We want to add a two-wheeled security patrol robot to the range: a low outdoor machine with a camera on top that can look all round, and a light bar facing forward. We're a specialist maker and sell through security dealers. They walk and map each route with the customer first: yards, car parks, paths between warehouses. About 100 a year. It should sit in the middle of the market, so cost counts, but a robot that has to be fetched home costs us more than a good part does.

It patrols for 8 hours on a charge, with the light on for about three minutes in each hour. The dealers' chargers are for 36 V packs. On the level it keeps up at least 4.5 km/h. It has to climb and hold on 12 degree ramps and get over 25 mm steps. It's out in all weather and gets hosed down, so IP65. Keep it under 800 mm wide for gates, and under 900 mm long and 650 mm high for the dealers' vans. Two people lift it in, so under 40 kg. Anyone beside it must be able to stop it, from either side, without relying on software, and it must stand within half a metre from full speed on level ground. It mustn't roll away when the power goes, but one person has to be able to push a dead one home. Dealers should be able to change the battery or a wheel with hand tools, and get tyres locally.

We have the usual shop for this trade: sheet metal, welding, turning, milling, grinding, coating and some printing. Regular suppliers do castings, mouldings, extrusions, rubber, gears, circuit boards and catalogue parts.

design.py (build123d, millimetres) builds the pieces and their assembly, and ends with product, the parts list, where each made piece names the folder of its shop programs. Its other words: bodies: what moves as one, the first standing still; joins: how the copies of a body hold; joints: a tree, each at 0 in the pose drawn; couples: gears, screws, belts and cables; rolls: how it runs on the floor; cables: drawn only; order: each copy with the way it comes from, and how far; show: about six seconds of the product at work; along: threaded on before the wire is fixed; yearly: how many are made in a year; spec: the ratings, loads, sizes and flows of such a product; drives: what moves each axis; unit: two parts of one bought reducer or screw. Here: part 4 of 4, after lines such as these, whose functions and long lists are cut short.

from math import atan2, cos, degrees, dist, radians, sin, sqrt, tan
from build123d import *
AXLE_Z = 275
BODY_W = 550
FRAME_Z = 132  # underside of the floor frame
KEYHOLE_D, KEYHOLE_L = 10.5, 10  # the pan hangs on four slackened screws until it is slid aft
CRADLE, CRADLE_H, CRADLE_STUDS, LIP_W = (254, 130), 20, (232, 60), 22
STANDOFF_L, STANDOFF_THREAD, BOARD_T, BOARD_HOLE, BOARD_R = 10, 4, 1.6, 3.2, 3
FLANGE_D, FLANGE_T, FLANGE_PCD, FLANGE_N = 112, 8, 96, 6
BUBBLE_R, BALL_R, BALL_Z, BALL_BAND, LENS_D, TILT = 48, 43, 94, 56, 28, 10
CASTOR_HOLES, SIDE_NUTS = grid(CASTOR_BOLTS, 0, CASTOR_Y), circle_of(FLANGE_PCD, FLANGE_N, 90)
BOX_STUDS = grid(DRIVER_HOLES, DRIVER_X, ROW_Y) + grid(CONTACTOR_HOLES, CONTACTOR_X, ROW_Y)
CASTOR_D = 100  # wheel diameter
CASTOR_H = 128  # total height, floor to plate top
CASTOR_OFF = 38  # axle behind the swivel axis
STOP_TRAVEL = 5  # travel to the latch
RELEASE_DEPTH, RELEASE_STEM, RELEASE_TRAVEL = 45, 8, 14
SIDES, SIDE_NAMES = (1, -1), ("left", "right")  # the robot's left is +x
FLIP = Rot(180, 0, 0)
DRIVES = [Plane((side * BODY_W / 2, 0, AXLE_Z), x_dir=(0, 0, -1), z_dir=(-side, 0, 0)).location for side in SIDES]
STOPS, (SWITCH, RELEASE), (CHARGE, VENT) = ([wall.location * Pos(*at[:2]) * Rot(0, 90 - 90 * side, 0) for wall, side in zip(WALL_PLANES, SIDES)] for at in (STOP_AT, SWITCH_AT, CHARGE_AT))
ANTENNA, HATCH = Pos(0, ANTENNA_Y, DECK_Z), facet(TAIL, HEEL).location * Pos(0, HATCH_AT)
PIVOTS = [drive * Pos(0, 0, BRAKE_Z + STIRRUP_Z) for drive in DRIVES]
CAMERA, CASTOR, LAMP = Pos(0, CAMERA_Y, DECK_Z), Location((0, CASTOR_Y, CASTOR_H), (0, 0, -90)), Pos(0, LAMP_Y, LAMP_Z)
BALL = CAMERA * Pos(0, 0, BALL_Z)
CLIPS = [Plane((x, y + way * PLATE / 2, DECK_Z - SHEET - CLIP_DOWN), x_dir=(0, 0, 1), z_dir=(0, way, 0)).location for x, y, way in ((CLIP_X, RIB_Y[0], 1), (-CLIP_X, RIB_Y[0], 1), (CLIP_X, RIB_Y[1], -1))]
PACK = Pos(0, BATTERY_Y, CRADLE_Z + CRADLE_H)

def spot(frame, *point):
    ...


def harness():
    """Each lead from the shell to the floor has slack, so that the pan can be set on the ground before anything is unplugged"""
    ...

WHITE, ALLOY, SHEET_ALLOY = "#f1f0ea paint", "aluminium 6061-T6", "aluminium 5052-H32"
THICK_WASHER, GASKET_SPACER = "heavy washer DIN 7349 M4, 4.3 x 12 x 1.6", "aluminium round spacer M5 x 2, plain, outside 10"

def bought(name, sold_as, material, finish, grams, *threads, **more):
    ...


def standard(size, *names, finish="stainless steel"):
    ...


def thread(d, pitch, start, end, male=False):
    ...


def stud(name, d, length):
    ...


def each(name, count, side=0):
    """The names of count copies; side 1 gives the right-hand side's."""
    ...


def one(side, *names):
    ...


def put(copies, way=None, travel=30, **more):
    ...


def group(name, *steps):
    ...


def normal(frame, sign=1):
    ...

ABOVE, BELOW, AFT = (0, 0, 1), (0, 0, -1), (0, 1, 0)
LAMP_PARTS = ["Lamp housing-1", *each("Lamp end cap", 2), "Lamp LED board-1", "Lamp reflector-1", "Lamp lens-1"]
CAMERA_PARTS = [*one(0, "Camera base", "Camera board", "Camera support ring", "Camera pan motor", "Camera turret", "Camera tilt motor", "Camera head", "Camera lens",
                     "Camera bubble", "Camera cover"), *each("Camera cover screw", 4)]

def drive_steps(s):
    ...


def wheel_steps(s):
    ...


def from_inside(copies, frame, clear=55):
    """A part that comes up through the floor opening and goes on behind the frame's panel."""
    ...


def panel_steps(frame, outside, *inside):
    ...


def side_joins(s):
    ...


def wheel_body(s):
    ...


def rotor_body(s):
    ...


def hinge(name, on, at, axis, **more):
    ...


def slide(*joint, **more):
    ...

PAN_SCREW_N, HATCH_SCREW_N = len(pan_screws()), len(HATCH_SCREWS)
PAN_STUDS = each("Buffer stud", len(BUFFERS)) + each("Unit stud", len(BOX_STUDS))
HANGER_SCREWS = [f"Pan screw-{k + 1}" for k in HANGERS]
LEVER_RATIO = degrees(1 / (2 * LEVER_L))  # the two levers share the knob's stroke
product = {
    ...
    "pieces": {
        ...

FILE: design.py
        **standard("CLINCH M4", "Tray nut"), **standard("CLINCH M5", "Lip nut"), **standard("STANDOFF M3x10", "Standoff"), **standard("STUD M6x45", "Rim stud", finish=WHITE),
        **bought("Pan standoff", "closed-end clinch standoff M3, 10 long, barrel 4.2, steel", "zinc steel", "zinc steel", 0.94, thread(3, 0.5, (0, 0, STANDOFF_L), (0, 0, STANDOFF_L - STANDOFF_THREAD))),
        **stud("Buffer stud", 4, 6), **stud("Unit stud", 4, 12), **stud("Battery stud", 5, 16),
        **bought("Buffer washer", THICK_WASHER, "stainless steel", "stainless steel", 1.2), **bought("Unit washer", THICK_WASHER, "stainless steel", "stainless steel", 1.2),
        **bought("Gasket spacer", GASKET_SPACER, "aluminium", "aluminium", 0.3), **bought("Hatch spacer", GASKET_SPACER, "aluminium", "aluminium", 0.3),
        **bought("Camera spacer", GASKET_SPACER, "aluminium", "aluminium", 0.3),
        **standard("ISO4762 M3x12", "Flexspline screw", "Spline screw", finish="blackened steel"), **standard("ISO4762 M4x60", "Tie screw"), **standard("ISO4762 M3x40", "Brake screw"),
        **standard("ISO4762 M3x6", "Encoder screw"), **standard("ISO4762 M3x8", "Cover screw"), **standard("ISO7380 M3x8", "End screw"),
        **standard("ISO4026 M3x5", "Set screw", "Second set screw"), **standard("ISO4026 M3x3", "Encoder set screw"),
        **standard("ISO7380 M6x18", "Flange screw"), **standard("ISO7380 M6x14", "Skid screw"), **standard("DIN1587 M6", "Rim nut"), **standard("ISO7380 M5x10", "Battery screw"),
        **standard("ISO7380 M6x10", "Bracket screw", finish="black paint"), **standard("ISO7380 M6x12", "Lamp screw", finish="black paint"),
        **standard("ISO7380 M5x12", "Hub screw", "Hatch screw"), **standard("ISO7380 M5x14", "Pan screw"), **standard("ISO7380 M5x16", "Cap screw"),
        **standard("ISO7380 M4x12", "Camera screw"), **standard("ISO7380 M4x8", "Unit screw"), **standard("ISO7045 M4x5", "Tray screw"),
        **standard("TAPPING 3.9x9.5", "Clip screw"), **standard("ISO7045 M3x5", "Board screw", "Control board screw"),
        **standard("ISO10511 M4", "Unit nut"), **standard("ISO7040 M5", "Strap nut"), **standard("ISO7040 M8", "Castor nut"),
        **standard("ISO7040 M16", "Axle nut"), **standard("ISO7089 M5", "Strap washer"), **standard("ISO7089 M8", "Castor washer"),
        **standard("ISO7089 M16", "Axle washer"),
    },
    "bodies": {"body": ["Hood-1"], "left wheel": wheel_body(0), "right wheel": wheel_body(1), "left rotor": rotor_body(0), "right rotor": rotor_body(1),
               "castor swivel": ["Castor fork-1"], "castor wheel": ["Castor wheel-1"], "pan": ["Camera turret-1", "Camera tilt motor-1"], "tilt": ["Camera head-1", "Camera lens-1"],
               "key": ["Key switch lock-1"], "left stop": ["Stop button head-1"], "right stop": ["Stop button head-2"], "release": ["Release knob-1"],
               "left release": one(0, "Release stirrup", "Release lever"), "right release": one(1, "Release stirrup", "Release lever")},
    # The shell's seams are continuous TIG welds, ground flush; they close the notches of the tabs, and the studs are welded by capacitor discharge.
    # Stator and rotor are bonded with retaining compound; battery pads and both gaskets are self-adhesive, and the gaskets' spacers are stuck on with them.
    "joins": [*side_joins(0), *side_joins(1), ["Floor frame-1", "Hood-1", "weld"], ["Camera grommet-1", "Hood-1", "snap"], *[[pad, "Battery strap-1", "glue"] for pad in each("Battery pad", 2)],
              *[[part, "Lamp housing-1", "glue"] for part in ["Lamp lens-1", *each("Lamp end cap", 2)]],
              *[[nut, "Floor frame-1", "press"] for nut in each("Frame nut", PAN_SCREW_N)], *[[nut, "Hood-1", "press"] for nut in each("Deck nut", 2)],
              *[[nut, "Hood-1", "press"] for nut in each("Hatch nut", HATCH_SCREW_N)], *[[nut, "Battery strap-1", "press"] for nut in each("Lip nut", 2)],
              *[[part, "Floor pan-1", "weld"] for part in PAN_STUDS], *[[part, "Floor frame-1", "weld"] for part in each("Battery stud", 4)],
              *[[part, "Floor frame-1", "glue"] for part in ["Floor gasket-1", *each("Gasket spacer", PAN_SCREW_N)]],
              *[[part, "Hatch-1", "glue"] for part in ["Hatch gasket-1", *each("Hatch spacer", HATCH_SCREW_N)]],
              *[[part, "Floor pan-1", "press"] for part in each("Pan standoff", 4)],
              *[[part, "Tray-1", "press"] for part in each("Tray nut", 8) + each("Standoff", 4)]],
    "joints": [*[hinge(f"{name} {part}", "body", (side * BODY_W / 2, 0, AXLE_Z), (1, 0, 0)) for part in ("wheel", "rotor") for name, side in zip(SIDE_NAMES, SIDES)],
               hinge("castor swivel", "body", spot(CASTOR, 0, 0, 0), ABOVE), hinge("castor wheel", "castor swivel", spot(CASTOR, -CASTOR_OFF, 0, CASTOR_D / 2 - CASTOR_H), (1, 0, 0)),
               hinge("pan", "body", spot(BALL, 0, 0, 0), ABOVE, range=[-175, 175]), hinge("tilt", "pan", spot(BALL, 0, 0, 0), (-1, 0, 0), range=[-TILT, 90 - TILT]),
               hinge("key", "body", SWITCH.position, normal(SWITCH), range=[-90, 0], holds_by=["Key switch head-1", "Key switch lock-1"]),
               *[slide(f"{name} stop", "body", stop.position, normal(stop, -1), range=[0, STOP_TRAVEL], holds_by=one(s, "Stop button body", "Stop button head"))
                 for s, (name, stop) in enumerate(zip(SIDE_NAMES, STOPS))],
               slide("release", "body", RELEASE.position, normal(RELEASE), range=[0, RELEASE_TRAVEL], holds_by=["Release head-1", "Release knob-1"]),
               *[hinge(f"{name} release", "body", pivot.position, Plane(pivot).y_dir, range=[0, round(LEVER_RATIO * RELEASE_TRAVEL, 2)]) for name, pivot in zip(SIDE_NAMES, PIVOTS)]],
    "couples": [*[{"follows": f"{name} rotor", "drive": f"{name} wheel", "ratio": -50, "between": one(s, "Wave generator", "Flexspline"), "unit": True} for s, name in enumerate(SIDE_NAMES)],
                {"follows": "right release", "drive": "release", "ratio": round(LEVER_RATIO, 3), "cable": True},
                {"follows": "left release", "drive": "right release", "ratio": 1, "cable": True}],
    # The reducer's ratings set the wheel torque; 52 rpm is 5.4 km/h. Holding the robot on 15 degrees takes 27 N m, and the castor lifts at 42 N m.
    # So the two brakes, with the reducers' friction, give 33 N m at the wheels, and the controller brakes and reverses with 30 at most;
    # on slopes over 10 degrees, and before every ramp, it halves the speed.
    "drives": [*[{"joint": f"{name} wheel", "by": one(s, "Stator", "Motor rotor"), "rated": 16, "peak": 34, "speed": 312, "brake": True} for s, name in enumerate(SIDE_NAMES)],
               {"joint": "pan", "by": ["Camera pan motor-1", "Camera turret-1"], "rated": 0.1, "peak": 0.15, "speed": 12},
               {"joint": "tilt", "by": ["Camera tilt motor-1", "Camera head-1"], "rated": 0.05, "peak": 0.08, "speed": 12}],
    "rolls": {"along": [0, -1, 0], "wheels": [["left wheel", "Tyre-1"], ["right wheel", "Tyre-2"], ["castor wheel", "Castor wheel-1"]]},
    # 36 V, 30 A: battery with its fuse, contactor, motor driver (4 mm2). The charge socket goes to the pack's own charge port.
    # 36 V, 4 A: from the contactor's live pole through the key switch to the power board (2.5 mm2, which the main fuse protects) and its own 5 A fuse; it switches the light bar (1.75 A).
    # 24 V, 1 A, from the power board: the driver's logic, the contactor's coil and both brake coils (0.29 A each to open, then held at half voltage), each coil with its own transistor.
    # The stop buttons lie in series, in two channels. One breaks the feed of contactor and brakes; the other breaks their return and the driver's safe torque off input.
    # Either one so cuts the drives and closes both brakes without software, as the key or a loss of supply does. The release knob opens them by hand, to push the robot.
    # 12 V, 2.5 A, from the power board: computer, router and camera; the camera's own board drives pan and tilt.
    # 5 V, 0.3 A, from the power board: control board, which works the transistors of lamp, contactor and brakes, and reads the stop circuit and the battery voltage.
    # Each motor (10 A peak) and its Hall sensors reach one channel of the driver by one cable, each encoder (5 V from the driver's logic) by another.
    # Data: control board to driver (CAN) and to computer (serial); computer and camera to router (Ethernet); the antenna's mobile and satellite leads to the router.
    "cables": harness(),

    # The shell is tabbed together, welded on a mandrel through both drive seats, and coated before the camera goes on.
    "order": [
        group("left side", put("Side plate-1"), put(each("Side nut", FLANGE_N) + each("Skid nut", 2), (-1, 0, 0))),
        group("right side", put("Side plate-2"), put(each("Side nut", FLANGE_N, 1) + each("Skid nut", 2, 1), (1, 0, 0))),
        group("frame", put("Floor frame-1"), put(each("Frame nut", PAN_SCREW_N), ABOVE), put(each("Battery stud", 4), ABOVE)),
        put("Hood-1"), put(each("Deck nut", 2), BELOW, 300), put(each("Hatch nut", HATCH_SCREW_N), path=[[round(v, 2) for v in normal(HATCH, -15)], [0, -100, 0], [0, 0, -200]]),
        put("@left side", (1, 0, 0)), put(each("Cross member", 2), (-1, 0, 0), 560), put("@frame", (-1, 0, 0), 560), put("@right side", (-1, 0, 0)),
        *[put(f"Tail wall-{s + 1}", normal(STOPS[s]), 40) for s in (0, 1)],
        put(["Antenna-1", "Antenna gasket-1"], ABOVE), put("Antenna nut-1", BELOW, 300),
        put("Camera grommet-1", ABOVE), put("Camera gasket-1", ABOVE), put(each("Camera spacer", 3), ABOVE), put(CAMERA_PARTS, ABOVE), put(each("Camera screw", 3), BELOW),
        put("Lamp gland-1", BELOW, 300), put("Gland nut-1", ABOVE),
        put(each("Lamp bracket", 2), ABOVE), put(each("Bracket screw", 2), ABOVE, 60),
        put(LAMP_PARTS, ABOVE, 50), put("Lamp screw-1", (1, 0, 0)), put("Lamp screw-2", (-1, 0, 0)),
        *[step for s in (0, 1) for step in panel_steps(STOPS[s], one(s, "Stop button body", "Stop button head"), *one(s, "Stop button nut", "Stop button contacts"))],
        *panel_steps(RELEASE, ["Release head-1", "Release knob-1"], "Release nut-1"),
        *panel_steps(SWITCH, ["Key switch head-1", "Key switch lock-1"], "Key switch nut-1", "Key switch contacts-1"),
        *panel_steps(CHARGE, "Charge socket-1", "Socket nut-1"), put("Socket cap-1", normal(CHARGE)), *panel_steps(VENT, "Vent-1", "Vent nut-1"),
        put(each("Cable clip", 3), BELOW, 300), *[from_inside(one(k, "Clip screw"), clip * FLIP, 15) for k, clip in enumerate(CLIPS)],
        put("Castor doubler-1", BELOW), put(["Castor plate-1", "Castor fork-1", "Castor wheel-1"], BELOW),
        *[from_inside(one(k, *names), Pos(*hole, FRAME_Z) * FLIP) for k, hole in enumerate(CASTOR_HOLES) for names in (("Bonded seal ring", "Bonded seal lip"), ("Castor bolt",))],
        *[put(name, path=[[0, 0, -15], [2 * x, 0, 0]]) for k, (x, _) in enumerate(CASTOR_HOLES) for name in one(k, "Castor washer", "Castor nut")],
        group("strap", put("Battery strap-1"), put(each("Lip nut", 2), (0, -1, 0), 150), put(each("Battery pad", 2), BELOW, 120)),
        *[from_inside(copies, PACK * FLIP, CRADLE_H) for copies in ("Battery cradle-1", "@strap", each("Strap washer", 4), each("Strap nut", 4))],
        *drive_steps(0), *drive_steps(1),
        group("tray", put("Tray-1"), put(each("Tray nut", 8), BELOW), put(each("Standoff", 4), BELOW)),
        group("floor", put("Floor pan-1"), put(PAN_STUDS, ABOVE), put(each("Pan standoff", 4), BELOW), put(each("Buffer washer", 6), ABOVE),
              put(["Motor driver-1", "Contactor-1"], ABOVE), *[put(each(name, len(BOX_STUDS)), ABOVE, 60) for name in ("Unit washer", "Unit nut")],
              put("Control board-1", ABOVE), put(each("Control board screw", 4), ABOVE),
              *[put(one(k, "Buffer foot", "Buffer rubber", "Buffer top"), ABOVE) for k in range(6)], put("@tray", ABOVE), put(each("Tray screw", 6), ABOVE),
              put(["Computer-1", "Router-1"], ABOVE), put(each("Unit screw", 8), ABOVE, 60), put("Power board-1", ABOVE), put(each("Board screw", 4), ABOVE)),
        put("Floor gasket-1", BELOW), put(each("Gasket spacer", PAN_SCREW_N), BELOW), put(HANGER_SCREWS, BELOW),
        put("@floor", path=[[0, KEYHOLE_L, 0], [0, 0, -110]]), put([name for name in each("Pan screw", PAN_SCREW_N) if name not in HANGER_SCREWS], BELOW),
        put(["Battery-1", "Battery fuse-1"], AFT, 230), put(each("Battery screw", 2), AFT, 80),
        group("hatch", put("Hatch-1"), put("Hatch gasket-1", normal(HATCH, -1)), put(each("Hatch spacer", HATCH_SCREW_N), normal(HATCH, -1))),
        put("@hatch", normal(HATCH)), put(each("Hatch screw", HATCH_SCREW_N), normal(HATCH)),
        *[put(copies, normal(DRIVES[s], -1)) for s in (0, 1) for copies in (one(s, "Skid"), each("Skid screw", 2, s))],
        *wheel_steps(0), *wheel_steps(1)],
    "show": [{"move": {"roll": 900}, "seconds": 2}, {"move": {"pan": -90, "tilt": 20}, "seconds": 1}, {"light": True, "seconds": 0.5},
             {"move": {"pan": 90, "tilt": 45}, "seconds": 1.5}, {"move": {"pan": 0, "tilt": 0, "roll": 1730}, "seconds": 2}],
    "spec": {"size": [704, 780, 563], "grams": 38000,
             "volts": 36, "ip": 65, "run_hours": 8,
             # On patrol: 45 W for electronics and coils, 51 W for driving, and the light bar's 63 W for a twentieth of the time. Lit all night it runs 6.7 hours.
             "watts": 99},  # a 15 degree climb adds 270
}
